**Kick-off: pressure relay module for ion pump racks**

Customers who bake out vacuum chambers on ion pumps have to watch the pressure and switch the heaters by hand. They need a pressure relay module that reads the pump control's signal, stops the heaters above a set limit, shows a red light, and restarts them when the pressure falls. We expect to sell 200 a year.

**Function**
- Signal 0 to 100 mV, positive or negative depending on the pump type. The operator selects the type; a knock must not change it.
- Limit adjustable from 5 to 100 mV with a 3 mm screwdriver from the front, and readable on a voltmeter with 4 mm plugs 19 mm apart.
- From 30 mV up, restart 5 to 20 mV below the limit.
- Switches 4 A. Loss of power stops the heaters.

**Fit**
- Two horizontal rack strips, M4 holes 165 mm apart on the module's centre line. Each strip reaches 10 mm inwards from its holes, leaving 145 mm clear.
- Face within 177.8 x 71 mm, with neighbours on both sides. Depth 460 mm at most, without plugs.
- Input cable: MIL-DTL-5015 shell 18, insert 18-8; 115 V on E and F, earth on G, signal on C, return on B.
- Output cable: shell 14S, three contacts, live side. Both plugs carry sockets.

**Conditions**
- 2.5 kg at most; 5 W at most, no fan.
- 10 to 40 °C room air. Outside wiped with alcohol; no flaking.
- A hand on a plug: 100 N backwards, down or sideways, without permanent bending.
- Safety to IEC 61010-1. Opens for service with a screwdriver.

**Money and means**
Parts and labour under 400 dollars, special tooling under 1,000 in total. We have machining, sheet metal, painting, board assembly and wiring in house, and regular suppliers of castings, mouldings, extrusions, turned parts, windings, connectors and hardware.

## Design

**What a hand on the plug does**

The module hangs from two screws, and everything behind the face is a cantilever. The input receptacle ends 397 mm behind the panel's back, so 100 N there gives 100 x 0.397 = 39.7 N·m at the panel. This load sizes the structure; the weight of the parts is small beside it.

Down, the two rack screws share the moment over 165 mm. Sideways they sit on one line, and only half the panel's width, 35 mm, resists: 39.7 / 0.035 = 1.1 kN. Sideways is the hard case.

**One row, front to back**

The strips leave 145 mm, so I make the case 137 mm high. It is 56 mm wide, or 62 mm over the cover screws' heads, inside a 70 mm face.

Putting the transformer beside the circuit board would shorten the case. But between the board's face and the cover there are 37.4 mm, and the coil is 36 mm wide, which leaves nothing for components or insulation. The depth limit allows a row instead: board, transformer, fuse, receptacles. Overall depth becomes 408 mm, lens to input receptacle.

**A tray alone is too weak**

An extruded or cast case needs a die or pattern that would strain the 1,000 dollar tooling limit at 200 a year. Laser-cut and folded sheet needs none.

The simplest sheet case is a tray bolted to the panel through its front wall. Its studs sit 8 mm above the lowest point where the wall's flat bears on the panel, so the downward load pulls on them with 39.7 / 0.008 = 5.0 kN, through a 2.5 mm wall. I therefore add a bracket that runs from the front panel to the top of the rear panel. Its upper stud is 112 mm above the same point, and the pull falls to about 350 N. The bracket also carries the board and the setting control, so it replaces other supports.

Chassis and bracket are 2.5 mm aluminium 5052-H32. Together they hold about 190 cm³ of metal; in steel they would add 1.0 kg and take the module from 2.20 to 3.2 kg, over the limit.

**Leading a side pull into the panel**

The chassis has 21 mm side flanges. At the front each flange turns inwards as an ear behind the front wall, and one M6 stud clamps wall and ear together. The studs are 30 mm apart, so a side pull loads them with about 39.7 / 0.030 = 1.3 kN. The ears take this directly from the flanges.

In 2 mm sheet, peaks of 210 to 260 MPa are estimated at the ears and wall corners, past the typical yield of 193. About 41 MPa of that is plain pull, 1.3 kN over an ear's 16 x 2 mm, and falls with the thickness; the rest is bending and falls with its square. At 2.5 mm the larger corner relief leaves the ear 15.5 mm high, so the worst peak is (219 / 1.56 + 41 / 1.25) x 16 / 15.5 = 179 MPa. That is still above the 160 that ASTM B209 guarantees, so the chassis needs thicker sheet. The bracket is cut from the same sheet.

The front panel is 5 mm aluminium, painted. At 3 mm it is estimated to yield locally from 50 to 80 N of side pull; 5 mm bears (5 / 3)² = 2.8 times as much, so at least 139 N. The rack's M4 screws must be long enough for it. Its four M6 studs are welded on by capacitor discharge, so the face shows no fasteners except the rack screws.

**A cover the brake can fold**

A 56 mm wide U with 135 mm legs cannot be closed on a straight punch: the first leg's tip would swing (135 - 56) x 0.71 = 56 mm past the punch line. A special tool is out of budget. So the cover has a top, one full side and an 18 mm lip, and a flat plate is spot-welded to the lip.

Aluminium would save about 0.65 kg here, but galvanised steel is cheap, spot-welds readily and still keeps us inside the mass limit. It is 1 mm thick. Six screws sit in open slots, so the cover lifts off once they are loosened. They also bond it to the earthed chassis.

**Setting the limit, and not losing the polarity**

A comparator sets the signal against an adjustable voltage. Below the limit it holds a relay in; above it, or without power, the relay drops and the heaters stop. A latching relay would keep the heat on after a power failure, so it is ruled out.

A 25-turn trimmer covers about 2 to 120 mV, or 4.7 mV a turn. It sits on a bracket tab with its slotted spindle 7.5 mm behind the panel's face, reached through a 4.8 mm hole. The bracket's stud holes are 9 mm on 7.5 mm stud flanges, and its floor holes are 4 mm for M3, so it can be shifted sideways to line the spindle up before tightening.

The polarity switch is a two-position rotary type at the rear. A toggle could be knocked over, so the spindle is slotted and sunk 1 mm in its bush.

**Rear panel and line voltage**

The rear panel is 3 mm aluminium. The receptacles' flanges lie inside, held by screws from inside into tapped holes. That leaves 16 and 11.3 mm of shell for the plugs' coupling nuts.

Earth pin G stands 2 mm ahead of the others, so it makes first and breaks last. Its wire goes to an M4 stud used for nothing else. The transformer's centre tap is earthed separately, because the test jacks can be touched. At 2 W the supply draws at least 17 mA, behind a slow 50 mA fuse.

**What the shop is asked for**

All sheet parts are laser-cut. On the chassis the ears are bent first, then end walls and sides, with reliefs at the corners. Floor holes are countersunk, because 2.4 mm pan heads would leave only 0.35 mm to the lower strip as the module slides in. The nuts for the cover's and rear panel's screws, the standoffs and the earth stud are clinched. The board is assembled and tested in house.

Bought parts are the neon lamp, trimmer, switch, jacks, receptacles, transformer, fuse holder, harness parts and hardware.

**Order of assembly**

1. Clinch the chassis parts; weld studs to the panel and paint it.
2. Set the chassis on its studs, fit the lamp, tighten the stud nuts.
3. Clinch the bracket's nut and standoffs, fit the trimmer to it, and bolt it to the panel.
4. Set transformer and fuse holder on the floor, put in all the floor screws, add earth tag and cable clip, and tighten the nuts.
5. Fit the loaded rear panel, earth wire, board and harnesses, then the fuse and its cover.
6. Test and adjust; fit the welded cover.

**Check against the brief**

- Face 177.5 x 70 mm within 177.8 x 71, holes 165 mm apart, case 137 mm in the 145 between the strips: met.
- Depth 408 mm of 460: met. Mass 2.20 kg of 2.5: met.
- Range 2 to 120 mV in both signs, and the red lamp at the limit: to be tested.
- Restart: estimated 9 mV below a 30 mV limit and 15 mV below 71 mV; to be worked out at 100 mV, and to be tested. At low settings the gap shrinks, to under 1 mV at the lowest.
- Reading and setting: 4 mm jacks 19 mm apart, 4.8 mm screwdriver hole: met. The reading itself is to be tested; while the lamp is lit the jacks show the restart level, not the limit, so the board must be changed to feed them the limit in both states.
- Cable interfaces: shells, contacts and their assignment met by the two receptacles; the coupling nuts' grip on the shortened threads is to be tested.
- 4 A: output wires are planned for 5 A and the receptacle is rated 13 A; relay and board tracks to be tested.
- Loss of power: the relay drops; to be tested. The lamp then stays dark too.
- Polarity: sunk spindle and detent meet the knock requirement. Set wrongly, though, the unit never trips: **missed**. Before release a circuit must be worked out that drops the relay also when the signal clearly has the sign not selected, and does so below the lowest limit of 5 mV. The model's board doesn't have it yet.
- Power about 2 W of 5, without a fan: to be tested. With neighbours at both sides, top and bottom give 0.042 m², so at 5 W/m²K the rise is about 9.5 K. No vents are cut; 10 to 40 °C is to be tested.
- 100 N down: about 96 MPa estimated in the bracket against a guaranteed yield of 160; to be tested. Backwards: to be tested.
- 100 N sideways: the front panel is estimated to yield locally from 139 N, or 115 N at the guaranteed yield, and at 100 N a local peak of 179 MPa is estimated at the chassis's ears and wall corners against a guaranteed 160: not met on this estimate. The chassis must go to 3 mm sheet, which by the same scaling gives about 133 MPa, and the sum must be redone with the hand's grip on the plug, behind the receptacle's end; then to be tested.
- Wiping and flaking: paint, bare aluminium and zinc; to be tested.
- IEC 61010-1: to be tested.
- Service: six screws loosened with a screwdriver: met.
- Cost: not costed, so neither limit is shown; parts and labour must be added up against 400 dollars and special tooling against 1,000. Folded sheet, the welded cover side and catalogue parts are chosen with both in mind.

design.py (build123d, millimetres) builds the pieces and their assembly, and ends with product, the parts list, where each made piece names the folder of its shop programs. Its other words: bodies: what moves as one, the first standing still; joins: how the copies of a body hold; joints: a tree, each at 0 in the pose drawn; after: joints that move first; holds_by: the pair that keeps a setting, or hand, or load; cables: drawn only; order: each copy with the way it comes from, and how far; show: about six seconds of the product at work; stands: false if it is held, hung or bolted down; mounted: what a wall, door or bench holds; along: threaded on before the wire is fixed; part_of: the larger machine; yearly: how many are made in a year; spec: the ratings, loads, sizes and flows of such a product; harnesses: wires and cables with their ends, holds and runs, cut to length.

FILE: design.py
"""Pressure relay module for an ion pump control."""
from math import cos, sin, tau

from build123d import *


# Front panel: within four rack units (177.8), one sixth of a 19-inch frame wide; its back is y = 0
PANEL_W, PANEL_H, PANEL_T, PANEL_R = 70, 177.5, 5, 1
RACK_PITCH, RACK_HOLE, RACK_SINK = 165, 4.5, 5.5
RACK_HOLES = [(0, (PANEL_H + side * RACK_PITCH) / 2) for side in (-1, 1)]
SET_Z, SET_HOLE = 100, 4.8
LAMP_Z, LAMP_HOLE = 31.5, 8.2
LENS_FOOT, LENS_D, LENS_H, LENS_RINGS = 10.6, 9, 6, (3.4, 4.2, 5)
CHASSIS_STUDS = [(-15, LAMP_Z), (15, LAMP_Z)]  # each clamps the front wall and a side flange's ear
BRACKET_STUDS = [(-7.5, 65), (-7.5, 135)]
STUD_D, STUD_L, STUD_FLANGE, STUD_WASHER_T = 6, 16, 7.5, 1.5
STUD_HOLE, STUD_CLEAR = 8, 9  # the chassis is located by its studs' flanges, the bracket has play to centre the trimmer

# Case
CASE_W, CASE_L, CASE_BOTTOM, CASE_TOP = 56, 378, 19, 156
SHEET_T, REAR_T, COVER_T, BEND_R, CORNER_R = 2.5, 3, 1, 2, 2
BEND = BEND_R + SHEET_T
RELIEF = BEND + 1
FLOOR_Z, REAR_Y = CASE_BOTTOM + SHEET_T, CASE_L + REAR_T
CHASSIS_W = CASE_W - 2 * COVER_T
SIDE_TOP, FRONT_TOP, REAR_TOP = 40, 43, 36
SIDE_FRONT = SHEET_T + RELIEF  # the front corner reliefs reach past the ears' bends
EAR_Y, EAR_BOTTOM, EAR_TIP = SHEET_T + 0.1, CASE_BOTTOM + RELIEF, 8  # the ears swing in behind the front wall, and the nuts close the lap
LAMP_CLEAR = 8.6
COVER_EDGE, COVER_GAP, COVER_SLOT = 21, 0.5, 3.6
COVER_LIP = 18  # the U is too deep for the brake, so its left side is spot-welded onto a lip
COVER_SIDE_TOP = CASE_TOP - BEND_R - COVER_T
COVER_SCREW_Z, COVER_SCREW_PITCH = 27, 165
COVER_SCREW_Y = [CASE_L / 2 + k * COVER_SCREW_PITCH for k in (-1, 0, 1)]
M3_CLEAR, CLINCH_HOLE, COVER_NUT_HOLE = 3.6, 4.2, 4.4
EARTH_Y, EARTH_Z, EARTH_D, EARTH_L = 338, 31.5, 4, 10  # protective earth: a stud of its own in the right flange, under the cover
EARTH_TOOTHED_T, EARTH_RING_T, EARTH_WASHER_T = 0.5, 0.8, 0.9

# Countersunk holes in the floor (x, y)
FLOOR_HOLE, FLOOR_SINK, FLAT_HEAD = 4, 6.7, 6.3
ROW_X, TRANSFORMER_Y, TRANSFORMER_PITCH, FUSE_Y, FUSE_PITCH = -1.5, 224, 61, 310, 47
BRACKET_HOLES = [(-7, 41), (-7, 155)]
TRANSFORMER_HOLES = [(ROW_X, TRANSFORMER_Y + side * TRANSFORMER_PITCH / 2) for side in (-1, 1)]
FUSE_HOLES = [(ROW_X, FUSE_Y + side * FUSE_PITCH / 2) for side in (-1, 1)]
P_CLIP_HOLE, TAG_HOLE = (13, 283), (11, 264)  # clip of the line wires, tag of the centre tap
SPARE_HOLES = [(13, 303), (-14.5, 264)]
FLOOR_SCREWS = [*BRACKET_HOLES, *TRANSFORMER_HOLES, *FUSE_HOLES, P_CLIP_HOLE, TAG_HOLE]

# Rear panel. Receptacles to MIL-DTL-5015, box mount, flange inside: shell 18 (1 1/8-18 UNEF) and shell 14S (7/8-20 UNEF).
# They are screwed from inside, which leaves 16 and 11 of each shell free for the plugs' coupling nuts.
INPUT = {"z": 56, "thread": 28.6, "long": 19, "flange": 35, "pitch": 27, "back": 25.4, "cutout": 29.4,
         "pins": {"H": (0, 0)} | {n: (6.5 * sin(tau * (k + 0.5) / 7), 6.5 * cos(tau * (k + 0.5) / 7)) for k, n in enumerate("ABCDEFG")}}  # insert 18-8
OUTPUT = {"z": 97, "thread": 22.2, "long": 14.3, "flange": 30.2, "pitch": 23, "back": 19, "cutout": 23,
          "pins": {n: (4 * sin(tau * k / 3), 4 * cos(tau * k / 3)) for k, n in enumerate("ABC")}}
FLANGE_T, FLANGE_HOLE, FLANGE_TAP, SHELL_BACK, CUP_END = 3.2, 3.2, 3, 8, 14
FLANGE_SCREWS = [(i * s["pitch"] / 2, s["z"] + k * s["pitch"] / 2) for s in (INPUT, OUTPUT) for k in (-1, 1) for i in (-1, 1)]
PIN_D, CENTRE_PIN_D, CUP_D = 1.6, 2.4, 2.6  # size 16 contacts, H size 12; A, D and H lie unused between line and signal
EARTH_LEAD = 2  # pin G makes first and breaks last
WALL_SCREWS, STAY_SCREW = [(-12.5, 30), (12.5, 30)], (-12, 140)
REAR_SCREWS = [*WALL_SCREWS, STAY_SCREW]
JACKS, JACK_HOLE = [(-9.5, 122), (9.5, 122)], 8.2  # 4 mm jacks 19 apart
JACK_D, JACK_L, JACK_HEAD_H, JACK_TUBE, JACK_END = 8, 14, 2.5, 5.6, 22
SWITCH_Z, BUSH_HOLE, SWITCH_L, SWITCH_THROW = 140, 6.2, 10, 36
RING_T, RING_TAB, RING_HOLE = 0.5, 6.4, 2.4  # the switch's locating ring
SWITCH_PINS = [(x, y) for y in (-2.4, 2.4) for x in (-4, 0, 4)]

# Inside
WEB_X, WEB_FRONT, WEB_REAR, WEB_TOP, FOOT_END = -20, 18, 182, 150, 0  # board bracket
TAB_W, TAB_END, ROOT_R, TRIMMER_Y = 30, 8, 1.5, 8.5
TABS = [(0, BRACKET_STUDS[0], STUD_CLEAR), (TRIMMER_Y, (0, SET_Z), BUSH_HOLE), (0, BRACKET_STUDS[1], STUD_CLEAR)]
STAY_BOTTOM, STAY_REAR, STAY_TAB_W, STAY_TAB_END = 72, CASE_L - WEB_FRONT, 20, -7.5
TIES, TIE_HOLE = {"lamp": (62, 35), "line": (145, 35), "secondary": (206, 84), "output": (275, 102), "signal": (275, 126)}, 4
TIE_HOLES = [(y, z + side * TIE_HOLE) for y, z in TIES.values() for side in (-1, 1)]
BOARD_L, BOARD_W, BOARD_T, BOARD_HOLE = 130, 100, 1.6, 3.5
BOARD_Y, BOARD_Z, STANDOFF_D, STANDOFF_L = 48, 48, 5.4, 8
BOARD_HOLES = [(u, v) for u in (5, BOARD_L / 2, BOARD_L - 5) for v in (5, BOARD_W - 5)]
STANDOFFS = [(BOARD_Y + u, BOARD_Z + v) for u, v in BOARD_HOLES]
TRIMMER_L, BUSH_L, SPINDLE_D, COLLAR_D, COLLAR_H = 32, 9.5, 3.6, 5, 1.5
BUSH_D, LAMP_D, LAMP_L, LUG_L = 6, 8, 28, 5
TRIMMER_PINS, LAMP_PINS = [(0, 2.8), (0, 0), (0, -2.8)], [(-2, 0), (2, 0)]
FRAME_T, COIL_TOP, FUSE_BASE_T, FUSE_AXIS, CLIP_Y, CLIP_LUG_Y = 1, 32, 2.5, 7, 7.5, 14
SHROUD_W, SHROUD_L, SHROUD_H, FUSE_COVER_L = 12, 34, 12, 22
P_CLIP_D, P_CLIP_W, P_CLIP_T, P_CLIP_X = 4, 8, 1, 7.5
PRIMARY_LUGS, SECONDARY_LUGS = [(14, -5), (14, 5)], [(-14, -5), (-14, 0), (-14, 5)]
TAG_T, TAG_BEND, TAG_H, WASHER_T, TOOTHED_T, SEMS_T = 0.3, 4.5, 7.6, 0.8, 0.4, 0.6

UP, DOWN = (Align.CENTER, Align.CENTER, Align.MIN), (Align.CENTER, Align.CENTER, Align.MAX)


def rearward(x, y, z):
    return Plane((x, y, z), x_dir=(-1, 0, 0), z_dir=(0, 1, 0)).location


def forward(x, y, z):
    return Location((x, y, z), (90, 0, 0))


def section(*outside, thick=SHEET_T):
    """Section of a folded sheet, from the corners of its outer face, anticlockwise."""
    with BuildSketch() as folded:
        with BuildLine():
            FilletPolyline(*outside, radius=BEND_R + thick)
            offset(amount=thick, side=Side.LEFT)
        make_face()
    return folded.sketch


def make_front_panel():
    with BuildPart() as panel:
        with BuildSketch(Plane.XZ):
            RectangleRounded(PANEL_W, PANEL_H, PANEL_R, align=(Align.CENTER, Align.MIN))
        extrude(amount=PANEL_T)
        with Locations(forward(0, -PANEL_T, SET_Z)):
            Hole(SET_HOLE / 2)
        with Locations(forward(0, -PANEL_T, LAMP_Z)):
            Hole(LAMP_HOLE / 2)
        with Locations(*[forward(x, -PANEL_T, z) for x, z in RACK_HOLES]):
            CounterSinkHole(RACK_HOLE / 2, RACK_SINK / 2, counter_sink_angle=90)
    return panel.part


def make_chassis():
    half = CHASSIS_W / 2
    with BuildPart() as chassis:
        with BuildSketch(Plane.XZ.offset(-SIDE_FRONT)):  # floor and side flanges
            add(section((-half, SIDE_TOP), (-half, CASE_BOTTOM), (half, CASE_BOTTOM), (half, SIDE_TOP)))
        extrude(amount=CASE_L - RELIEF - SIDE_FRONT, dir=(0, 1, 0))
        with BuildSketch(Plane.XY.offset(EAR_BOTTOM)):  # ears behind the front wall lead a side pull from the flanges into the studs
            add(section((-half, SIDE_FRONT), (-half, EAR_Y), (-EAR_TIP, EAR_Y)))
        mirror(extrude(amount=SIDE_TOP - EAR_BOTTOM), Plane.YZ)
        with BuildSketch(Plane.YZ):  # end walls
            add(section((0, FRONT_TOP), (0, CASE_BOTTOM), (CASE_L, CASE_BOTTOM), (CASE_L, REAR_TOP)))
        extrude(amount=half - RELIEF, both=True)
        corners = [e for e in chassis.edges() if round(e.length, 1) == SHEET_T]
        fillet([e for e in corners if e.center().Z > LAMP_Z or round(abs(e.center().X)) == EAR_TIP], CORNER_R)
        with BuildSketch(Plane.XZ):
            with Locations(*CHASSIS_STUDS):
                Circle(STUD_HOLE / 2)
            with Locations((0, LAMP_Z)):
                Circle(LAMP_CLEAR / 2)
        extrude(amount=-EAR_Y - SHEET_T, mode=Mode.SUBTRACT)
        with BuildSketch(Plane.XZ.offset(-CASE_L)):
            with Locations(*WALL_SCREWS):
                Circle(CLINCH_HOLE / 2)
        extrude(amount=SHEET_T, mode=Mode.SUBTRACT)
        with Locations(*[Location((0, y, COVER_SCREW_Z), (0, 90, 0)) for y in COVER_SCREW_Y]):
            Hole(COVER_NUT_HOLE / 2)
        with Locations(Location((half, EARTH_Y, EARTH_Z), (0, 90, 0))):
            Hole(EARTH_D / 2, SHEET_T)
        with Locations(*[Location((x, y, CASE_BOTTOM), (180, 0, 0)) for x, y in FLOOR_SCREWS + SPARE_HOLES]):
            CounterSinkHole(FLOOR_HOLE / 2, FLOOR_SINK / 2, counter_sink_angle=90)
    return chassis.part


def make_rear_panel():
    with BuildPart() as panel:
        with BuildSketch(Plane.XZ) as plate:
            with Locations((0, CASE_BOTTOM)):
                Rectangle(CASE_W, CASE_TOP - CASE_BOTTOM, align=(Align.CENTER, Align.MIN))
            fillet(plate.vertices().group_by(Axis.Y)[-1], BEND_R + COVER_T)
            fillet(plate.vertices().group_by(Axis.Y)[0], PANEL_R)
            for shell in (INPUT, OUTPUT):
                with Locations((0, shell["z"])):
                    Circle(shell["cutout"] / 2, mode=Mode.SUBTRACT)
            with Locations(*FLANGE_SCREWS):
                Circle(FLANGE_TAP / 2, mode=Mode.SUBTRACT)
            with Locations(*REAR_SCREWS):
                Circle(M3_CLEAR / 2, mode=Mode.SUBTRACT)
            with Locations(*JACKS):
                Circle(JACK_HOLE / 2, mode=Mode.SUBTRACT)
            with Locations((0, SWITCH_Z)):
                Circle(BUSH_HOLE / 2, mode=Mode.SUBTRACT)
            with Locations((0, SWITCH_Z - RING_TAB)):
                Circle(RING_HOLE / 2, mode=Mode.SUBTRACT)
        extrude(amount=REAR_T)
    return panel.part


def cover_slots():
    """Open slots: the cover lifts off with its screws loosened"""
    with BuildSketch(Plane.YZ) as slots:
        with Locations(*[(y, COVER_EDGE) for y in COVER_SCREW_Y]):
            SlotCenterToCenter(2 * (COVER_SCREW_Z - COVER_EDGE), COVER_SLOT, rotation=90)
    return slots.sketch


def make_cover():
    half, lip = CASE_W / 2, COVER_T - CASE_W / 2
    with BuildPart() as cover:
        with BuildSketch(Plane.XZ.offset(-CASE_L / 2)):
            add(section((half, COVER_EDGE), (half, CASE_TOP), (lip, CASE_TOP), (lip, CASE_TOP - COVER_LIP), thick=COVER_T))
        extrude(amount=CASE_L / 2 - COVER_GAP, both=True)
        fillet(cover.edges().filter_by(Axis.X).filter_by_position(Axis.Z, 0, COVER_SIDE_TOP - 1), CORNER_R)
        extrude(cover_slots(), amount=half, mode=Mode.SUBTRACT)
    return cover.part


def make_cover_side():
    with BuildPart() as side:
        with BuildSketch(Plane.YZ):
            with Locations((COVER_GAP, COVER_EDGE)):
                RectangleRounded(CASE_L - 2 * COVER_GAP, COVER_SIDE_TOP - COVER_EDGE, CORNER_R, align=Align.MIN)
        extrude(amount=COVER_T)
        extrude(cover_slots(), amount=COVER_T, mode=Mode.SUBTRACT)
    return side.part


def make_board_bracket():
    """Carries board and trimmer, and ties the floor and the top of the rear panel to the front panel."""
    with BuildPart() as bracket:
        with BuildSketch(Plane.XZ.offset(-WEB_FRONT)):
            add(section((WEB_X, WEB_TOP), (WEB_X, FLOOR_Z), (FOOT_END, FLOOR_Z)))
        extrude(amount=WEB_REAR - WEB_FRONT, dir=(0, 1, 0))
        with BuildSketch(Plane.YZ.offset(WEB_X)):  # stay
            with Locations((WEB_REAR, STAY_BOTTOM)):
                Rectangle(STAY_REAR - WEB_REAR, WEB_TOP - STAY_BOTTOM, align=Align.MIN)
        extrude(amount=SHEET_T)
        with Locations(*[Location((WEB_X, y, z), (0, 90, 0)) for y, z in TIE_HOLES]):
            Hole(TIE_HOLE / 2)
        with BuildSketch(Plane.XY.offset(STAY_SCREW[1])):
            add(section((STAY_TAB_END, CASE_L), (WEB_X, CASE_L), (WEB_X, STAY_REAR)))
        extrude(amount=STAY_TAB_W / 2, both=True)
        with Locations(rearward(STAY_SCREW[0], CASE_L, STAY_SCREW[1])):
            Hole(CLINCH_HOLE / 2, SHEET_T)
        for y, (x, z), hole in TABS:
            with BuildSketch(Plane.XY.offset(z)):
                add(section((WEB_X, WEB_FRONT), (WEB_X, y), (TAB_END, y)))
            extrude(amount=TAB_W / 2, both=True)
            with Locations(forward(x, y, z)):
                Hole(hole / 2, SHEET_T)
        corners = bracket.edges().filter_by(Axis.X).filter_by_position(Axis.Z, SIDE_TOP, WEB_TOP, inclusive=(False, False))
        fillet([e for e in corners if e.length < BEND and round(e.center().Z) != STAY_BOTTOM], ROOT_R)
        tips = [e for e in bracket.edges() if e.length < BEND and round(e.center().X, 1) in (TAB_END, STAY_TAB_END, FOOT_END)]
        fillet(tips + [e for e in bracket.edges().filter_by(Axis.X) if round(e.center().Z) == STAY_BOTTOM], CORNER_R)
        with Locations(*[(x, y, FLOOR_Z) for x, y in BRACKET_HOLES]):
            Hole(FLOOR_HOLE / 2)
        with Locations(*[Location((WEB_X, y, z), (0, 90, 0)) for y, z in STANDOFFS]):
            Hole(STANDOFF_D / 2)
    return bracket.part


def make_circuit_board():
    with BuildPart() as board:
        Box(BOARD_L, BOARD_W, BOARD_T, align=Align.MIN)
        with Locations(*BOARD_HOLES):
            Hole(BOARD_HOLE / 2)
    return board.part


# Bought units: outsides only, each part under its main material

def make_lamp():
    with BuildPart() as lamp:
        with BuildSketch(Plane.XZ):  # stepped lens with fine rings
            Polygon((0, 0), (LENS_FOOT / 2, 0), (LENS_FOOT / 2, 1.5), (LENS_D / 2, 2.3), (LENS_D / 2 - 0.2, LENS_H), (0, LENS_H), align=None)
            with Locations(*[(LENS_D / 2, h) for h in LENS_RINGS]):
                Circle(0.25, mode=Mode.SUBTRACT)
        revolve()
        fillet(lamp.edges().group_by(Axis.Z)[-1], 0.4)
        Cylinder(LAMP_D / 2, LAMP_L, align=DOWN)
        with Locations(*[(x, y, -LAMP_L) for x, y in LAMP_PINS]):
            Box(0.5, 2.8, LUG_L, align=DOWN)
    return lamp.part


def make_control(case, long, pins):
    """A case with its threaded bush, the room for its spindle, and its lugs."""
    with BuildPart() as control:
        extrude(case, amount=-long)
        Cylinder(BUSH_D / 2, BUSH_L, align=UP)
        Cylinder(SPINDLE_D / 2 + 0.05, BUSH_L, align=UP, mode=Mode.SUBTRACT)
        Cylinder(COLLAR_D / 2 + 0.05, COLLAR_H, align=DOWN, mode=Mode.SUBTRACT)
        with Locations(*[(x, y, -long) for x, y in pins]):
            Box(2, 0.5, LUG_L, align=DOWN)
    return control.part


def make_trimmer():
    return make_control(Rectangle(8, 10), TRIMMER_L, TRIMMER_PINS)


def make_spindle():
    """Slotted and sunk in its bush, so that only a screwdriver turns it."""
    with BuildPart() as spindle:
        Cylinder(SPINDLE_D / 2, BUSH_L - 1, align=UP)
        Cylinder(COLLAR_D / 2, COLLAR_H, align=DOWN)
        with Locations((0, 0, BUSH_L - 1)):
            Box(SPINDLE_D + 1, 0.7, 2, mode=Mode.SUBTRACT)
    return spindle.part


def make_shell(shell):
    with BuildPart() as part:
        with BuildSketch():
            RectangleRounded(shell["flange"], shell["flange"], 3.5)
            with GridLocations(shell["pitch"], shell["pitch"], 2, 2):
                Circle(FLANGE_HOLE / 2, mode=Mode.SUBTRACT)
        extrude(amount=FLANGE_T)
        Cylinder(shell["thread"] / 2, FLANGE_T + shell["long"], align=UP)
        chamfer(part.edges().group_by(Axis.Z)[-1], 0.8)
        Cylinder(shell["back"] / 2, SHELL_BACK, align=DOWN)
        Hole(shell["back"] / 2 - 1)
        with Locations((0, 0, FLANGE_T / 2)):  # groove for the insert's collar
            Cylinder(shell["back"] / 2, COLLAR_H, mode=Mode.SUBTRACT)
        with Locations((0, shell["back"] / 2 - 1.4, FLANGE_T)):  # polarising key
            Box(1.5, 2, shell["long"] - 2, align=UP)
    return part.part


def make_insert(shell):
    with BuildPart() as insert:
        with Locations((0, 0, FLANGE_T)):
            Cylinder(shell["back"] / 2 - 1, FLANGE_T + SHELL_BACK, align=DOWN)
        with Locations((0, 0, FLANGE_T / 2)):
            Cylinder(shell["back"] / 2, COLLAR_H)
        with Locations(*shell["pins"].values()):
            Hole(CUP_D / 2)
            Cylinder(CUP_D / 2 + 0.5, COLLAR_H, mode=Mode.SUBTRACT)
    return insert.part


def make_contacts(shell):
    """Pins in both receptacles: each is fed by its cable, whose live end has the sockets."""
    with BuildPart() as contacts:
        for name, pin in shell["pins"].items():
            with Locations(pin):
                Cylinder(CUP_D / 2 + 0.5, COLLAR_H)
            with Locations((*pin, FLANGE_T)):
                Cylinder(CUP_D / 2, FLANGE_T + CUP_END, align=DOWN)
                Cylinder((CENTRE_PIN_D if name == "H" else PIN_D) / 2, shell["long"] - 3 + EARTH_LEAD * (name == "G"), align=UP)
    return contacts.part


def make_switch():
    body = make_control(Circle(6.5), SWITCH_L, SWITCH_PINS)
    with BuildPart() as switch:
        add(body)
        with Locations((BUSH_D / 2, 0, 0.5)):  # keyway
            Box(0.9, 1, BUSH_L, align=UP, mode=Mode.SUBTRACT)
    return switch.part


def make_switch_ring():
    with BuildPart() as ring:
        Cylinder(6, RING_T, align=UP)
        Hole(BUSH_HOLE / 2)
        with Locations((BUSH_HOLE / 2, 0)):  # key
            Box(1, 0.8, RING_T, align=UP)
        with Locations((-RING_TAB, 0, RING_T)):  # tab
            Box(1, 2, RING_T, align=(Align.MIN, Align.CENTER, Align.MAX))
            Box(RING_T, 2, 2.5, align=DOWN)
    return ring.part


def make_jack():
    with BuildPart() as jack:
        Cylinder(5.5, JACK_HEAD_H, align=UP)
        chamfer(jack.edges().group_by(Axis.Z)[-1], 0.5)
        Cylinder(JACK_D / 2, JACK_L, align=DOWN)
        Hole(JACK_TUBE / 2)
    return jack.part


def make_jack_contact():
    with BuildPart() as contact:
        Box(4.8, 0.8, JACK_END, align=DOWN)
        with Locations((0, 0, JACK_HEAD_H)):
            Cylinder(JACK_TUBE / 2, JACK_HEAD_H + JACK_L, align=DOWN)
            Cylinder(2, JACK_L, align=DOWN, mode=Mode.SUBTRACT)
    return contact.part


def make_transformer_core():
    with BuildPart() as core:
        Box(18, 49, 41, align=UP)  # laminations in a channel frame
        fillet(core.edges().filter_by(Axis.X).group_by(Axis.Z)[-1], 2)
        with BuildSketch():
            RectangleRounded(14, TRANSFORMER_PITCH + 9, 4)
            with GridLocations(0, TRANSFORMER_PITCH, 1, 2):
                Circle(M3_CLEAR / 2, mode=Mode.SUBTRACT)
        extrude(amount=FRAME_T)
        add(make_transformer_coil(), mode=Mode.SUBTRACT)
    return core.part


def make_transformer_coil():
    with BuildPart() as coil:
        with BuildSketch(Plane.XY.offset(COIL_TOP)):
            RectangleRounded(36, 31, 7)
        extrude(amount=-23)
        with Locations(*[(x, y, COIL_TOP) for x, y in PRIMARY_LUGS + SECONDARY_LUGS]):
            Box(2.8, 0.5, LUG_L, align=UP)
    return coil.part


def make_fuse_block():
    with BuildPart() as block:
        with BuildSketch():
            RectangleRounded(14, FUSE_PITCH + 8, 3)
            with GridLocations(0, FUSE_PITCH, 1, 2):
                Circle(M3_CLEAR / 2, mode=Mode.SUBTRACT)
        extrude(amount=FUSE_BASE_T)
        with BuildSketch():  # walls beside clips and lugs
            Rectangle(SHROUD_W, SHROUD_L)
            Rectangle(SHROUD_W - 3, SHROUD_L, mode=Mode.SUBTRACT)
        extrude(amount=SHROUD_H)
    return block.part


def make_fuse_cover():
    with BuildPart() as cover:
        with Locations((0, 0, SHROUD_H + 1)):
            Box(SHROUD_W + 2, FUSE_COVER_L, 8, align=DOWN)
        Box(SHROUD_W, SHROUD_L, SHROUD_H, align=UP, mode=Mode.SUBTRACT)
    return cover.part


def make_fuse_clip():
    with BuildPart() as clip:
        with BuildSketch(Plane.XZ.offset(-CLIP_Y)):
            with Locations((0, FUSE_AXIS)):
                Circle(3)
                Rectangle(2.8, FUSE_AXIS - FUSE_BASE_T, align=(Align.CENTER, Align.MAX))
                Circle(2.6, mode=Mode.SUBTRACT)
                Rectangle(4.5, 4, align=(Align.CENTER, Align.MIN), mode=Mode.SUBTRACT)
        extrude(amount=2.5, both=True)
        with Locations((0, CLIP_LUG_Y, FUSE_BASE_T)):
            Box(2.8, CLIP_LUG_Y - CLIP_Y, 0.5, align=(Align.CENTER, Align.MAX, Align.MIN))
            Box(2.8, 0.5, LUG_L, align=UP)
    return clip.part


def make_fuse():
    with BuildPart() as fuse:
        Cylinder(2.4, 20)
        with Locations((0, 0, -CLIP_Y), (0, 0, CLIP_Y)):
            Cylinder(2.6, 5)
    return fuse.part


def make_earth_tag():
    with BuildPart() as tag:
        Cylinder(2.75, TAG_T, align=UP)
        with Locations((TAG_BEND, 0)):
            Box(TAG_BEND, 3, TAG_T, align=(Align.MAX, Align.CENTER, Align.MIN))
            Box(TAG_T, 3, TAG_H, align=UP)
        Hole(1.6)
    return tag.part


def make_p_clip():
    loop = P_CLIP_D / 2 + P_CLIP_T
    with BuildPart() as clip:
        with BuildSketch(Plane.XZ):
            with Locations((-P_CLIP_W / 2, 0)):
                Rectangle(P_CLIP_X + P_CLIP_W / 2, 2 * P_CLIP_T, align=Align.MIN)
            with Locations((P_CLIP_X, loop)):
                Circle(loop)
                Circle(P_CLIP_D / 2, mode=Mode.SUBTRACT)
        extrude(amount=P_CLIP_W / 2, both=True)
        Hole(M3_CLEAR / 2)
    return clip.part


# Fasteners: teeth, cones, splits, and the knurls, heads and undercuts that clinch are drawn plain

def make_weld_stud():
    with BuildPart() as stud:
        Cylinder(STUD_FLANGE / 2, 1, align=UP)
        Cylinder(STUD_D / 2, STUD_L, align=UP)
    return stud.part


def make_earth_stud():
    with BuildPart() as stud:
        Cylinder(EARTH_D / 2, EARTH_L, align=UP)
    return stud.part


def make_cross_recess():
    with BuildPart() as recess:
        for plane in (Plane.XZ, Plane.YZ):
            with BuildSketch(plane):
                Polygon((-1.6, 0), (-0.5, -1.6), (0.5, -1.6), (1.6, 0), align=None)
            extrude(amount=0.35, both=True)
    return recess.part


def make_pan_screw(length):
    with BuildPart() as screw:
        Cylinder(2.8, 2.4, align=UP)
        fillet(screw.edges().group_by(Axis.Z)[-1], 1.2)
        Cylinder(1.5, length, align=DOWN)
        add(Pos(0, 0, 2.4) * make_cross_recess(), mode=Mode.SUBTRACT)
    return screw.part


def make_sems_screw():
    with BuildPart() as screw:
        Cylinder(3.5, SEMS_T, align=UP)  # captive washer
        add(Pos(0, 0, SEMS_T) * make_pan_screw(6))
    return screw.part


def make_floor_screw():
    with BuildPart() as screw:
        Cone(0, FLAT_HEAD / 2, FLAT_HEAD / 2, align=DOWN)
        Cylinder(1.5, 8, align=DOWN)
        add(make_cross_recess(), mode=Mode.SUBTRACT)
    return screw.part


def make_nut(d, flats, high):
    with BuildPart() as nut:
        with BuildSketch():
            RegularPolygon(flats / 2, 6, major_radius=False)
        extrude(amount=high)
        Hole(d / 2)
    return nut.part


def make_ring(bore, outside, high):
    with BuildPart() as ring:
        Cylinder(outside / 2, high, align=UP)
        Hole(bore / 2)
    return ring.part


def make_clinch_nut(outside, high, hole, shank):
    with BuildPart() as nut:
        Cylinder(outside / 2, high, align=UP)
        Cylinder(hole / 2, shank, align=DOWN)
        Hole(1.5)
    return nut.part

AT_LAMP, AT_TRIMMER = forward(0, -PANEL_T, LAMP_Z), forward(0, TRIMMER_Y + SHEET_T, SET_Z)
FLANGE_Y = CASE_L - FLANGE_T
AT_INPUT, AT_OUTPUT = rearward(0, FLANGE_Y, INPUT["z"]), rearward(0, FLANGE_Y, OUTPUT["z"])
AT_SWITCH = rearward(0, CASE_L, SWITCH_Z) * Rot(0, 0, 90)
AT_JACKS = [rearward(x, REAR_Y, z) for x, z in JACKS]
AT_TRANSFORMER, AT_FUSE = Pos(ROW_X, TRANSFORMER_Y, FLOOR_Z), Pos(ROW_X, FUSE_Y, FLOOR_Z)
AT_TAG, AT_P_CLIP = Location((*TAG_HOLE, FLOOR_Z + TOOTHED_T), (0, 0, 180)), Pos(*P_CLIP_HOLE, FLOOR_Z)
AT_EARTH = Location((CHASSIS_W / 2, EARTH_Y, EARTH_Z), (0, -90, 0))
AT_EARTH_RING = AT_EARTH * Pos(0, 0, SHEET_T + EARTH_TOOTHED_T)
BOARD_X = WEB_X + STANDOFF_L
FLOOR_GRIPS = [(BRACKET_HOLES, SHEET_T), (TRANSFORMER_HOLES, FRAME_T), (FUSE_HOLES, FUSE_BASE_T),
               ([P_CLIP_HOLE], 2 * P_CLIP_T), ([TAG_HOLE], TOOTHED_T + TAG_T)]
NUT_SEATS = [Pos(x, y, FLOOR_Z + grip) for holes, grip in FLOOR_GRIPS for x, y in holes]
HEAD_SEATS = [forward(x, FLANGE_Y, z) for x, z in FLANGE_SCREWS] + [rearward(x, REAR_Y, z) for x, z in REAR_SCREWS]

if __name__ == "__main__":
    studs = [(x, z, EAR_Y + SHEET_T) for x, z in CHASSIS_STUDS] + [(x, z, SHEET_T) for x, z in BRACKET_STUDS]
    cover_seats = [Location((side * CASE_W / 2, y, COVER_SCREW_Z), (0, side * 90, 0)) for side in (-1, 1) for y in COVER_SCREW_Y]
    clinch_nut, cover_nut = make_clinch_nut(6.3, 1.5, CLINCH_HOLE, 0.9), make_clinch_nut(4.9, 1.9, COVER_NUT_HOLE, 1.5)
    bush_nut, nut, lock_washer = make_nut(BUSH_D, 8, 2), make_nut(3, 5.5, 2.4), make_ring(3.1, 6.2, WASHER_T)
    floor_screw, sems_screw, rear_screw = make_floor_screw(), make_sems_screw(), make_pan_screw(8)
    panel_seats = [rearward(0, SHEET_T, LAMP_Z), *[forward(x, CASE_L, z) for x, z in JACKS]]
    assembly = Compound(children=[
        make_chassis(),  # Chassis-1
        make_front_panel(),  # Front panel-1
        Pos(0, REAR_Y, 0) * make_rear_panel(),  # Rear panel-1
        make_cover(),  # Cover-1
        Pos(-CASE_W / 2, 0, 0) * make_cover_side(),  # Cover side-1
        make_board_bracket(),  # Board bracket-1
        Pos(BOARD_X, BOARD_Y, BOARD_Z) * Plane.YZ.location * make_circuit_board(),  # Circuit board-1
        AT_LAMP * make_lamp(),  # Lamp-1
        AT_TRIMMER * make_trimmer(),  # Trimmer-1
        AT_TRIMMER * make_spindle(),  # Trimmer spindle-1
        AT_INPUT * make_shell(INPUT),  # Input receptacle-1
        AT_INPUT * make_insert(INPUT),  # Input insert-1
        AT_INPUT * make_contacts(INPUT),  # Input contacts-1
        AT_OUTPUT * make_shell(OUTPUT),  # Output receptacle-1
        AT_OUTPUT * make_insert(OUTPUT),  # Output insert-1
        AT_OUTPUT * make_contacts(OUTPUT),  # Output contacts-1
        AT_SWITCH * make_switch(),  # Polarity switch-1
        AT_SWITCH * make_spindle(),  # Switch spindle-1
        AT_SWITCH * Pos(0, 0, REAR_T) * make_switch_ring(),  # Switch ring-1
        AT_JACKS[0] * make_jack(),  # Red jack-1
        AT_JACKS[1] * make_jack(),  # Black jack-1
        *[place * make_jack_contact() for place in AT_JACKS],  # Jack contact
        forward(0, TRIMMER_Y, SET_Z) * make_ring(BUSH_HOLE, 10, TOOTHED_T),  # Bush washer-1
        forward(0, TRIMMER_Y - TOOTHED_T, SET_Z) * bush_nut,  # Bush nut-1
        rearward(0, REAR_Y + RING_T, SWITCH_Z) * bush_nut,  # Bush nut-2
        *[seat * make_ring(JACK_HOLE, 12, TOOTHED_T) for seat in panel_seats],  # Panel washer
        *[seat * Pos(0, 0, TOOTHED_T) * make_nut(JACK_D, 10, 2) for seat in panel_seats],  # Panel nut
        AT_TRANSFORMER * make_transformer_core(),  # Transformer core-1
        AT_TRANSFORMER * make_transformer_coil(),  # Transformer coil-1
        AT_FUSE * make_fuse_block(),  # Fuse block-1
        *[AT_FUSE * Rot(0, 0, turn) * make_fuse_clip() for turn in (0, 180)],  # Fuse clip
        AT_FUSE * forward(0, 0, FUSE_AXIS) * make_fuse(),  # Fuse-1
        AT_FUSE * make_fuse_cover(),  # Fuse cover-1
        AT_P_CLIP * make_p_clip(),  # Cable clip-1
        AT_TAG * make_earth_tag(),  # Earth tag-1
        Pos(*TAG_HOLE, FLOOR_Z) * make_ring(3.2, 6, TOOTHED_T),  # Toothed washer-1
        AT_EARTH * make_earth_stud(),  # Earth stud-1
        AT_EARTH * Pos(0, 0, SHEET_T) * make_ring(4.3, 8, EARTH_TOOTHED_T),  # Earth toothed washer-1
        AT_EARTH_RING * Pos(0, 0, EARTH_RING_T) * make_ring(4.1, 7.6, EARTH_WASHER_T),  # Earth lock washer-1
        AT_EARTH_RING * Pos(0, 0, EARTH_RING_T + EARTH_WASHER_T) * make_nut(EARTH_D, 7, 3.2),  # Earth nut-1
        *[rearward(x, 0, z) * make_weld_stud() for x, z, _ in studs],  # Weld stud
        *[rearward(x, grip, z) * make_ring(6.4, 14, STUD_WASHER_T) for x, z, grip in studs],  # Stud washer
        *[rearward(x, grip + STUD_WASHER_T, z) * make_nut(STUD_D, 10, 5.2) for x, z, grip in studs],  # Stud nut
        *[Location((x, y, CASE_BOTTOM + (FLOOR_SINK - FLAT_HEAD) / 2), (180, 0, 0)) * floor_screw for x, y in FLOOR_SCREWS],  # Floor screw
        *[seat * lock_washer for seat in NUT_SEATS + HEAD_SEATS],  # Lock washer
        *[seat * Pos(0, 0, WASHER_T) * nut for seat in NUT_SEATS],  # Nut
        *[forward(x, CASE_L - SHEET_T, z) * clinch_nut for x, z in REAR_SCREWS],  # Clinch nut
        *[seat * Pos(0, 0, WASHER_T) * rear_screw for seat in HEAD_SEATS],  # Rear screw
        *[Location((WEB_X, y, z), (0, 90, 0)) * make_ring(3, STANDOFF_D, STANDOFF_L) for y, z in STANDOFFS],  # Standoff
        *[Location((BOARD_X + BOARD_T, y, z), (0, 90, 0)) * sems_screw for y, z in STANDOFFS],  # Board screw
        *[seat * Location((0, 0, -COVER_T - SHEET_T), (180, 0, 0)) * cover_nut for seat in cover_seats],  # Cover nut
        *[seat * sems_screw for seat in cover_seats],  # Cover screw
    ])

LEFT, RIGHT, FRONT, BACK, BELOW, ABOVE = [-1, 0, 0], [1, 0, 0], [0, -1, 0], [0, 1, 0], [0, 0, -1], [0, 0, 1]
TIE_X = WEB_X + SHEET_T + 3.5


def copies(name, first, last):
    return [f"{name}-{k}" for k in range(first, last + 1)]


def put(names, way, travel=20):
    return {"put": names, "from": way, "travel": travel}


def bought(name, material, finish, grams, **more):
    return {"bought": name, "material": material, "finish": finish, "grams": grams, **more}


def thread(male, d, pitch, start, end):
    return [{"male": male, "d": d, "pitch": pitch, "from": [0, 0, start], "to": [0, 0, end]}]


def lugs(copy, place, pins, z, out):
    """A soldered harness end on a unit's lugs, which are given in the unit's own frame."""
    named = pins if isinstance(pins, dict) else {str(k + 1): pin for k, pin in enumerate(pins)}
    tips = {name: (place * Pos(x, y, z)).position for name, (x, y) in named.items()}
    return {"on": copy, "by": "solder", "at": sum(tips.values(), Vector()) / len(tips), "out": out, "pins": tips}


def input_cups(names):
    return lugs("Input contacts-1", AT_INPUT, {n: INPUT["pins"][n] for n in names}, -CUP_END, FRONT)


def header(ref):
    return {"board": "Circuit board-1", "ref": ref}


def tie(name):
    return {"tie": "Board bracket-1", "at": [TIE_X, *TIES[name]], "along": FRONT}


TRIMMER = "panel trimmer potentiometer 1k, 25 turns, lead screw with slip clutch"
INLET = "MS3102 box receptacle, shell 18, insert 18-8, 8 pins with a first-mate earth pin at G, 500 V 13 A, power inlet and signal"
OUTLET = "MS3102 box receptacle, shell 14S, 3 pins, 500 V 13 A"
SWITCH = "miniature rotary switch, 2 poles, 2 detented positions, non-shorting, screwdriver slot, gold contacts, 30 V 0.4 A"
JACK = "4 mm socket, hole 8.2 mm, 24 A, 60 V"
TRANSFORMER = "channel frame transformer 115 V to 34 V centre-tapped, 5 VA, split bobbin, with 130 C thermal fuse"
FUSE_HOLDER = "shrouded fuse holder 5 x 20 with push-on cover, 250 V, solder lugs"
SEMS = bought("SEMS pan head screw M3x6, cross recess, with captive conical washer 7 x 0.6", "steel", "zinc steel", 0.8, threads=thread(True, 3, 0.5, -0.5, SEMS_T - 6))

product = {
    "name": "Ion pump pressure relay module",
    "yearly": 200,
    "pieces": {
        "Chassis": {"folder": "chassis", "material": "aluminium 5052-H32", "finish": "aluminium"},
        "Front panel": {"folder": "front_panel", "material": "aluminium 5052-H32", "finish": "#b4b6ac paint"},
        "Rear panel": {"folder": "rear_panel", "material": "aluminium 5052-H32", "finish": "aluminium"},
        "Cover": {"folder": "cover", "material": "galvanised steel DX51D", "finish": "#7d8076 zinc steel"},
        "Cover side": {"folder": "cover_side", "material": "galvanised steel DX51D", "finish": "#7d8076 zinc steel"},
        "Board bracket": {"folder": "board_bracket", "material": "aluminium 5052-H32", "finish": "aluminium"},
        "Circuit board": {"folder": "circuit_board", "material": "FR4", "finish": "green"},
        "Lamp": bought("neon indicator lamp 8 mm with resistor, 125 V 0.2 W, red", "PC", "#7a1428 plastic", 2.5, threads=thread(True, LAMP_D, 0.75, 0, -LAMP_L)),
        "Panel washer": bought("internal tooth lock washer for an M8 bush, 8.2 x 12 x 0.4", "steel", "nickel", 0.2),
        "Panel nut": bought("thin panel nut M8x0.75, hexagon 10, 2 thick, brass", "brass", "nickel", 0.7, threads=thread(False, LAMP_D, 0.75, 0, 2)),
        "Trimmer": bought(TRIMMER, "PBT", "black plastic", 5, threads=thread(True, BUSH_D, 0.75, 0, BUSH_L)),
        "Trimmer spindle": bought(TRIMMER, "steel", "blackened steel", 0.7),
        "Input receptacle": bought(INLET, "aluminium", "#45442c paint", 22),
        "Input insert": bought(INLET, "thermoset plastic", "black plastic", 8),
        "Input contacts": bought(INLET, "brass", "silver", 7),
        "Output receptacle": bought(OUTLET, "aluminium", "#45442c paint", 13),
        "Output insert": bought(OUTLET, "thermoset plastic", "black plastic", 7),
        "Output contacts": bought(OUTLET, "brass", "silver", 4),
        "Polarity switch": bought(SWITCH, "thermoset plastic", "black plastic", 4, threads=thread(True, BUSH_D, 0.75, 0.5, BUSH_L)),
        "Switch spindle": bought(SWITCH, "brass", "nickel", 0.9),
        "Switch ring": bought("tabbed locating washer for a keyed M6 bush", "steel", "nickel", 0.3),
        "Red jack": bought(JACK, "PA6", "red plastic", 0.6, threads=thread(True, JACK_D, 0.75, -JACK_L, 0)),
        "Black jack": bought(JACK, "PA6", "black plastic", 0.6, threads=thread(True, JACK_D, 0.75, -JACK_L, 0)),
        "Jack contact": bought(JACK, "brass", "nickel", 2.2),
        "Bush washer": bought("internal tooth lock washer for an M6 bush, 6.2 x 10 x 0.4", "steel", "nickel", 0.15),
        "Bush nut": bought("thin panel nut M6x0.75, hexagon 8, 2 thick, brass", "brass", "nickel", 0.5, threads=thread(False, BUSH_D, 0.75, 0, 2)),
        "Transformer core": bought(TRANSFORMER, "electrical steel", "zinc steel", 190),
        "Transformer coil": bought(TRANSFORMER, "copper winding", "#c9a85c plastic", 70),
        "Fuse block": bought(FUSE_HOLDER, "bakelite", "black plastic", 3),
        "Fuse clip": bought(FUSE_HOLDER, "phosphor bronze", "tinned", 0.5, flexible=True),
        "Fuse cover": bought(FUSE_HOLDER, "PC V0", "clear", 0.7),
        "Fuse": bought("cartridge fuse 5 x 20, T 50 mA 250 V", "glass", "clear", 1),  # sure to open at 105 mA; a shorted half winding draws 115 or more
        "Cable clip": bought("nylon P-clip 4 mm, 8 wide, M3, black", "PA6", "black plastic", 0.3, flexible=True),
        "Earth tag": bought("solder tag M3, tail bent up 90 deg", "brass", "tinned", 0.1),
        "Toothed washer": bought("toothed lock washer M3, DIN 6798 A, 3.2 x 6 x 0.4", "steel", "zinc steel", 0.06),
        "Earth stud": {"bought": "STUD M4x10"},
        "Earth toothed washer": bought("toothed lock washer M4, DIN 6798 A, 4.3 x 8 x 0.5", "steel", "zinc steel", 0.14),
        "Earth lock washer": bought("spring lock washer M4, DIN 127 B, 4.1 x 7.6 x 0.9", "steel", "zinc steel", 0.2),
        "Earth nut": {"bought": "ISO4032 M4"},
        "Weld stud": bought("weld stud M6 x 16, ISO 13918 PT, aluminium AlMg3", "aluminium 5052-H32", "aluminium", 1.2, threads=thread(True, STUD_D, 1, 2, STUD_L)),
        "Stud washer": bought("conical spring washer M6, DIN 6796, 6.4 x 14 x 1.5", "steel", "zinc steel", 1.4),
        "Stud nut": {"bought": "ISO4032 M6"},
        "Floor screw": bought("ISO7046 M3x8 countersunk screw, cross recess", "steel", "zinc steel", 0.5, threads=thread(True, 3, 0.5, -1.7, -8)),
        "Lock washer": bought("spring lock washer M3, DIN 127 B, 3.1 x 6.2 x 0.8", "steel", "zinc steel", 0.1),
        "Nut": {"bought": "ISO4032 M3"},
        "Clinch nut": {"bought": "CLINCH M3"},
        "Rear screw": {"bought": "ISO7045 M3x8"},
        "Standoff": bought("self-clinching standoff M3 x 8, through thread, wide barrel 5.4, steel", "steel", "zinc steel", 1, threads=thread(False, 3, 0.5, 0, STANDOFF_L)),
        "Board screw": SEMS,
        "Cover nut": bought("miniature self-clinching nut M3, 4.9 across, hole 4.4", "stainless steel 303", "stainless steel", 0.3, threads=thread(False, 3, 0.5, -1.5, 1.9)),
        "Cover screw": SEMS,  # the six also bond the unpainted cover to the earthed chassis
    },
    "bodies": {"frame": ["Chassis-1"], "spindle": ["Trimmer spindle-1"], "selector": ["Switch spindle-1"]},
    "joins": [
        *[[stud, "Front panel-1", "weld"] for stud in copies("Weld stud", 1, 4)],  # capacitor discharge: no mark on the face
        ["Cover side-1", "Cover-1", "weld"],  # eight spot welds along the lip
        # Self-clinching: the sheet flows into an undercut and round a knurl; no interference fit
        *[[part, "Chassis-1", "press"] for part in ["Earth stud-1", *copies("Clinch nut", 1, 2), *copies("Cover nut", 1, 6)]],
        *[[part, "Board bracket-1", "press"] for part in ["Clinch nut-3", *copies("Standoff", 1, 6)]],
        *[["Fuse-1", clip, "snap"] for clip in copies("Fuse clip", 1, 2)],
    ],
    "joints": [
        {"name": "pressure set", "type": "hinge", "on": "frame", "moves": "spindle", "at": [0, TRIMMER_Y, SET_Z], "axis": BACK,
         "holds_by": ["Trimmer spindle-1", "Trimmer-1"]},  # no stop: 25 turns clockwise set 2 to 120 mV, and past either end the clutch slips
        {"name": "polarity", "type": "hinge", "on": "frame", "moves": "selector", "at": [0, CASE_L, SWITCH_Z], "axis": FRONT,
         "range": [0, SWITCH_THROW], "holds_by": ["Switch spindle-1", "Polarity switch-1"]},
    ],
    "harnesses": [
        {"name": "Earth", "after": "Earth toothed washer-1",
         "ends": {"in": input_cups("G"), "stud": {"on": "Earth stud-1", "by": "ring M4", "at": AT_EARTH_RING.position, "out": ABOVE, "row": LEFT}},
         "runs": [["in", 60, [14, 335, 72], "stud"]],
         "wires": [["PE", "in.G", "stud.1", "AWG18 green-yellow"]]},
        {"name": "Line", "after": "Board screw-1",
         "ends": {"in": input_cups("EF"), "board": header("J7"),
                  "fuse_in": lugs("Fuse clip-1", AT_FUSE, [(0, CLIP_LUG_Y)], FUSE_BASE_T + LUG_L, ABOVE),
                  "fuse_out": lugs("Fuse clip-2", AT_FUSE, [(0, -CLIP_LUG_Y)], FUSE_BASE_T + LUG_L, ABOVE),
                  "primary": lugs("Transformer coil-1", AT_TRANSFORMER, PRIMARY_LUGS, COIL_TOP + LUG_L, ABOVE)},
         "holds": {"fork": {"at": [3, 341, 51], "along": FRONT}, "tie": tie("line"),
                   "clip": {"by": "Cable clip-1", "at": (AT_P_CLIP * Pos(P_CLIP_X, 0, P_CLIP_T + P_CLIP_D / 2)).position, "along": FRONT}},
         "runs": [{"via": via, "cover": "shrink"} for via in (
             ["in", 20, "fork"], ["fork", 30, "fuse_in"], ["fork", 70, "clip"], ["fuse_out", 65, [6, 305, 46], "clip"],
             ["clip", 105, [20, 256, 48], [16, 238, 76], "primary"], ["primary", 120, [14, 210, 72], [10, 184, 42], "tie"], ["tie", 80, [14, 120, 46], "board"])],
         "wires": [["LINE", "in.E", "fuse_in.1", "AWG20 black", 0.05], ["L", "fuse_out.1", "primary.1", "AWG20 black", 0.05],
                   ["N", "in.F", "primary.2", "AWG20 white", 0.05],
                   ["L", "primary.1", "board.1", "AWG20 black", 0.01], ["N", "primary.2", "board.3", "AWG20 white", 0.01]]},
        {"name": "Secondary", "after": "Board screw-1",  # the centre tap is earthed, as the test jacks can be touched
         "ends": {"coil": lugs("Transformer coil-1", AT_TRANSFORMER, SECONDARY_LUGS, COIL_TOP + LUG_L, ABOVE), "board": header("J4"),
                  "earth": lugs("Earth tag-1", AT_TAG, [(TAG_BEND, 0)], TAG_H, ABOVE)},
         "holds": {"tie": tie("secondary")},
         "runs": [{"via": ["coil", 35, "tie", 70, [10, 182, 100], "board"], "cover": "twisted"}, ["coil", 75, [-10, 248, 62], "earth"]],
         "wires": [["AC1", "coil.1", "board.5", "AWG22 red", 0.1], ["GND", "coil.2", "board.1", "AWG22 yellow", 0.1], ["AC2", "coil.3", "board.3", "AWG22 green", 0.1],
                   ["GND", "coil.2", "earth.1", "AWG22 yellow", 0.1]]},
        {"name": "Output", "after": "Board screw-1",  # dry contacts, fed and fused by the bakeout controller
         "ends": {"out": lugs("Output contacts-1", AT_OUTPUT, OUTPUT["pins"], -CUP_END, FRONT), "board": header("J5")},
         "holds": {"tie": tie("output")},
         "runs": [{"via": ["out", 88, "tie", 131, [8, 225, 92], [16, 174, 75], "board"], "cover": "sleeve"}],
         "wires": [["NC", "out.A", "board.1", "AWG18 orange", 5], ["COM", "out.B", "board.3", "AWG18 brown", 5], ["NO", "out.C", "board.5", "AWG18 grey", 5]]},
        {"name": "Signal", "after": "Board screw-1",
         "ends": {"in": input_cups("BC"), "switch": lugs("Polarity switch-1", AT_SWITCH, SWITCH_PINS, -SWITCH_L - LUG_L, FRONT), "board": header("J3"),
                  "red": lugs("Jack contact-1", AT_JACKS[0], [(0, 0)], -JACK_END, FRONT),
                  "black": lugs("Jack contact-2", AT_JACKS[1], [(0, 0)], -JACK_END, FRONT)},
         "holds": {"tie": tie("signal"), "fork": {"at": [-4, 310, 126], "along": FRONT}},
         "runs": [{"via": ["fork", 39, "tie", 125, [10, 220, 126], [16, 186, 124], "board"], "cover": "ties"}, ["switch", 60, "fork"], ["red", 52, "fork"], ["black", 55, "fork"],
                  ["in", 105, [6, 335, 80], [8, 332, 104], "fork"]],
         "cables": [{"kind": "1x0.14 screened cable", "d": 2.4, "from": "in", "to": "board", "cores": [["SIG", "C", "1", "white", 0.01], ["GND", "B", "2", "screen", 0.01]]}],
         "wires": [["WIPER", "red.1", "board.3", "AWG24 yellow", 0.01], ["GND", "black.1", "board.4", "AWG24 black", 0.01],
                   ["+15V", "switch.1", "board.5", "AWG24 red", 0.01], ["REF", "switch.2", "board.6", "AWG24 violet", 0.01],
                   ["-15V", "switch.3", "board.7", "AWG24 blue", 0.01], ["-15V", "switch.4", "board.8", "AWG24 blue", 0.01],
                   ["ANTI", "switch.5", "board.9", "AWG24 grey", 0.01], ["+15V", "switch.6", "board.10", "AWG24 red", 0.01]]},
        {"name": "Trimmer", "after": "Board screw-1",  # lug 3 is the clockwise end
         "ends": {"pot": lugs("Trimmer-1", AT_TRIMMER, TRIMMER_PINS, -TRIMMER_L - LUG_L, BACK), "board": header("J6")},
         "runs": [["pot", 55, [12, 62, 112], "board"]],
         "wires": [["LOW", "pot.1", "board.1", "AWG24 brown", 0.01], ["WIPER", "pot.2", "board.2", "AWG24 yellow", 0.01], ["TOP", "pot.3", "board.3", "AWG24 violet", 0.01]]},
        {"name": "Lamp", "after": "Board screw-1",
         "ends": {"lamp": lugs("Lamp-1", AT_LAMP, LAMP_PINS, -LAMP_L - LUG_L, BACK), "board": header("J8")},
         "holds": {"tie": tie("lamp")},
         "runs": [{"via": ["lamp", 40, "tie", 80, [0, 82, 38], [17, 72, 55], "board"], "cover": "shrink"}],
         "wires": [["LAMP", "lamp.1", "board.1", "AWG20 black", 0.01], ["N", "lamp.2", "board.4", "AWG20 white", 0.01]]},
    ],
    "order": [
        {"put": ["Chassis-1"]}, put(["Earth stud-1"], RIGHT),
        put(copies("Clinch nut", 1, 2), FRONT), put(copies("Cover nut", 1, 3), RIGHT), put(copies("Cover nut", 4, 6), LEFT),
        {"group": "front", "steps": [{"put": ["Front panel-1"]}, put(copies("Weld stud", 1, 4), BACK)]},
        put(["@front"], FRONT), put(["Lamp-1"], FRONT, 40), put(["Panel washer-1"], BACK, 35), put(["Panel nut-1"], BACK, 35),
        put(copies("Stud washer", 1, 2), BACK), put(copies("Stud nut", 1, 2), BACK),
        {"group": "bracket", "steps": [{"put": ["Board bracket-1"]}, put(["Clinch nut-3"], FRONT), put(copies("Standoff", 1, 6), LEFT),
                                       put(["Trimmer-1", "Trimmer spindle-1"], BACK), put(["Bush washer-1"], FRONT), put(["Bush nut-1"], FRONT)]},
        {"put": ["@bracket"], "path": [[0, 20, 0], [0, 0, 160]]},
        put(copies("Stud washer", 3, 4), BACK), put(copies("Stud nut", 3, 4), BACK),
        {"put": ["Transformer core-1", "Transformer coil-1"], "path": [[4, 0, 0], [0, 0, 160]]},
        put(["Fuse block-1", *copies("Fuse clip", 1, 2)], ABOVE, 60),
        put(copies("Floor screw", 1, 8), BELOW), put(["Toothed washer-1"], ABOVE, 60), put(["Earth tag-1", "Cable clip-1"], ABOVE, 60),
        put(copies("Lock washer", 1, 8), ABOVE, 60), put(copies("Nut", 1, 8), ABOVE, 60),
        {"group": "rear", "steps": [{"put": ["Rear panel-1"]}, put(["Input receptacle-1", "Input insert-1", "Input contacts-1"], FRONT, 30),
                                    put(["Output receptacle-1", "Output insert-1", "Output contacts-1"], FRONT, 30),
                                    put(copies("Lock washer", 9, 16), FRONT), put(copies("Rear screw", 1, 8), FRONT),
                                    put(["Red jack-1", "Jack contact-1"], BACK, 30), put(["Black jack-1", "Jack contact-2"], BACK, 30),
                                    put(copies("Panel washer", 2, 3), FRONT, 30), put(copies("Panel nut", 2, 3), FRONT, 30),
                                    put(["Polarity switch-1", "Switch spindle-1"], FRONT), put(["Switch ring-1"], BACK), put(["Bush nut-2"], BACK)]},
        put(["@rear"], BACK, 30), put(copies("Lock washer", 17, 19), BACK), put(copies("Rear screw", 9, 11), BACK),
        *[put([part], LEFT, 10) for part in ("Earth toothed washer-1", "Earth lock washer-1", "Earth nut-1")],
        put(["Circuit board-1"], RIGHT, 50), put(copies("Board screw", 1, 6), RIGHT, 50),
        put(["Fuse-1"], ABOVE, 10), put(["Fuse cover-1"], ABOVE, 10),
        {"group": "cover", "steps": [{"put": ["Cover-1"]}, put(["Cover side-1"], LEFT)]}, put(["@cover"], ABOVE, 160),
        put(copies("Cover screw", 1, 3), LEFT), put(copies("Cover screw", 4, 6), RIGHT),
    ],
    "show": [{"move": {"polarity": SWITCH_THROW}, "seconds": 0.7}, {"move": {"pressure set": -720}, "seconds": 2},
             {"light": True, "seconds": 1.5}, {"move": {"pressure set": 720}, "seconds": 1.5}, {"light": False, "seconds": 0.5}],
    "stands": False,
    "mounted": ["Front panel-1"],  # by two screws that belong to the rack
    "part_of": "ion pump control rack",
    "spec": {"size": [PANEL_W, 408, PANEL_H], "grams": 2200, "volts": 115, "watts": 2, "ip": 20, "range_c": [10, 40],
             "loads": [{"on": "Output receptacle-1", "newtons": 100, "way": BACK}, {"on": "Input receptacle-1", "newtons": 100, "way": BELOW},
                       {"on": "Input receptacle-1", "newtons": 100, "way": LEFT}],  # a hand on a plug
             "mates": [["Front panel-1", f"holes {RACK_PITCH}"],
                       ["Input receptacle-1", "MIL-DTL-5015 shell 18", [0, CASE_L + INPUT["long"], INPUT["z"]], BACK],
                       ["Output receptacle-1", "MIL-DTL-5015 shell 14S", [0, CASE_L + OUTPUT["long"], OUTPUT["z"]], BACK]]},
}
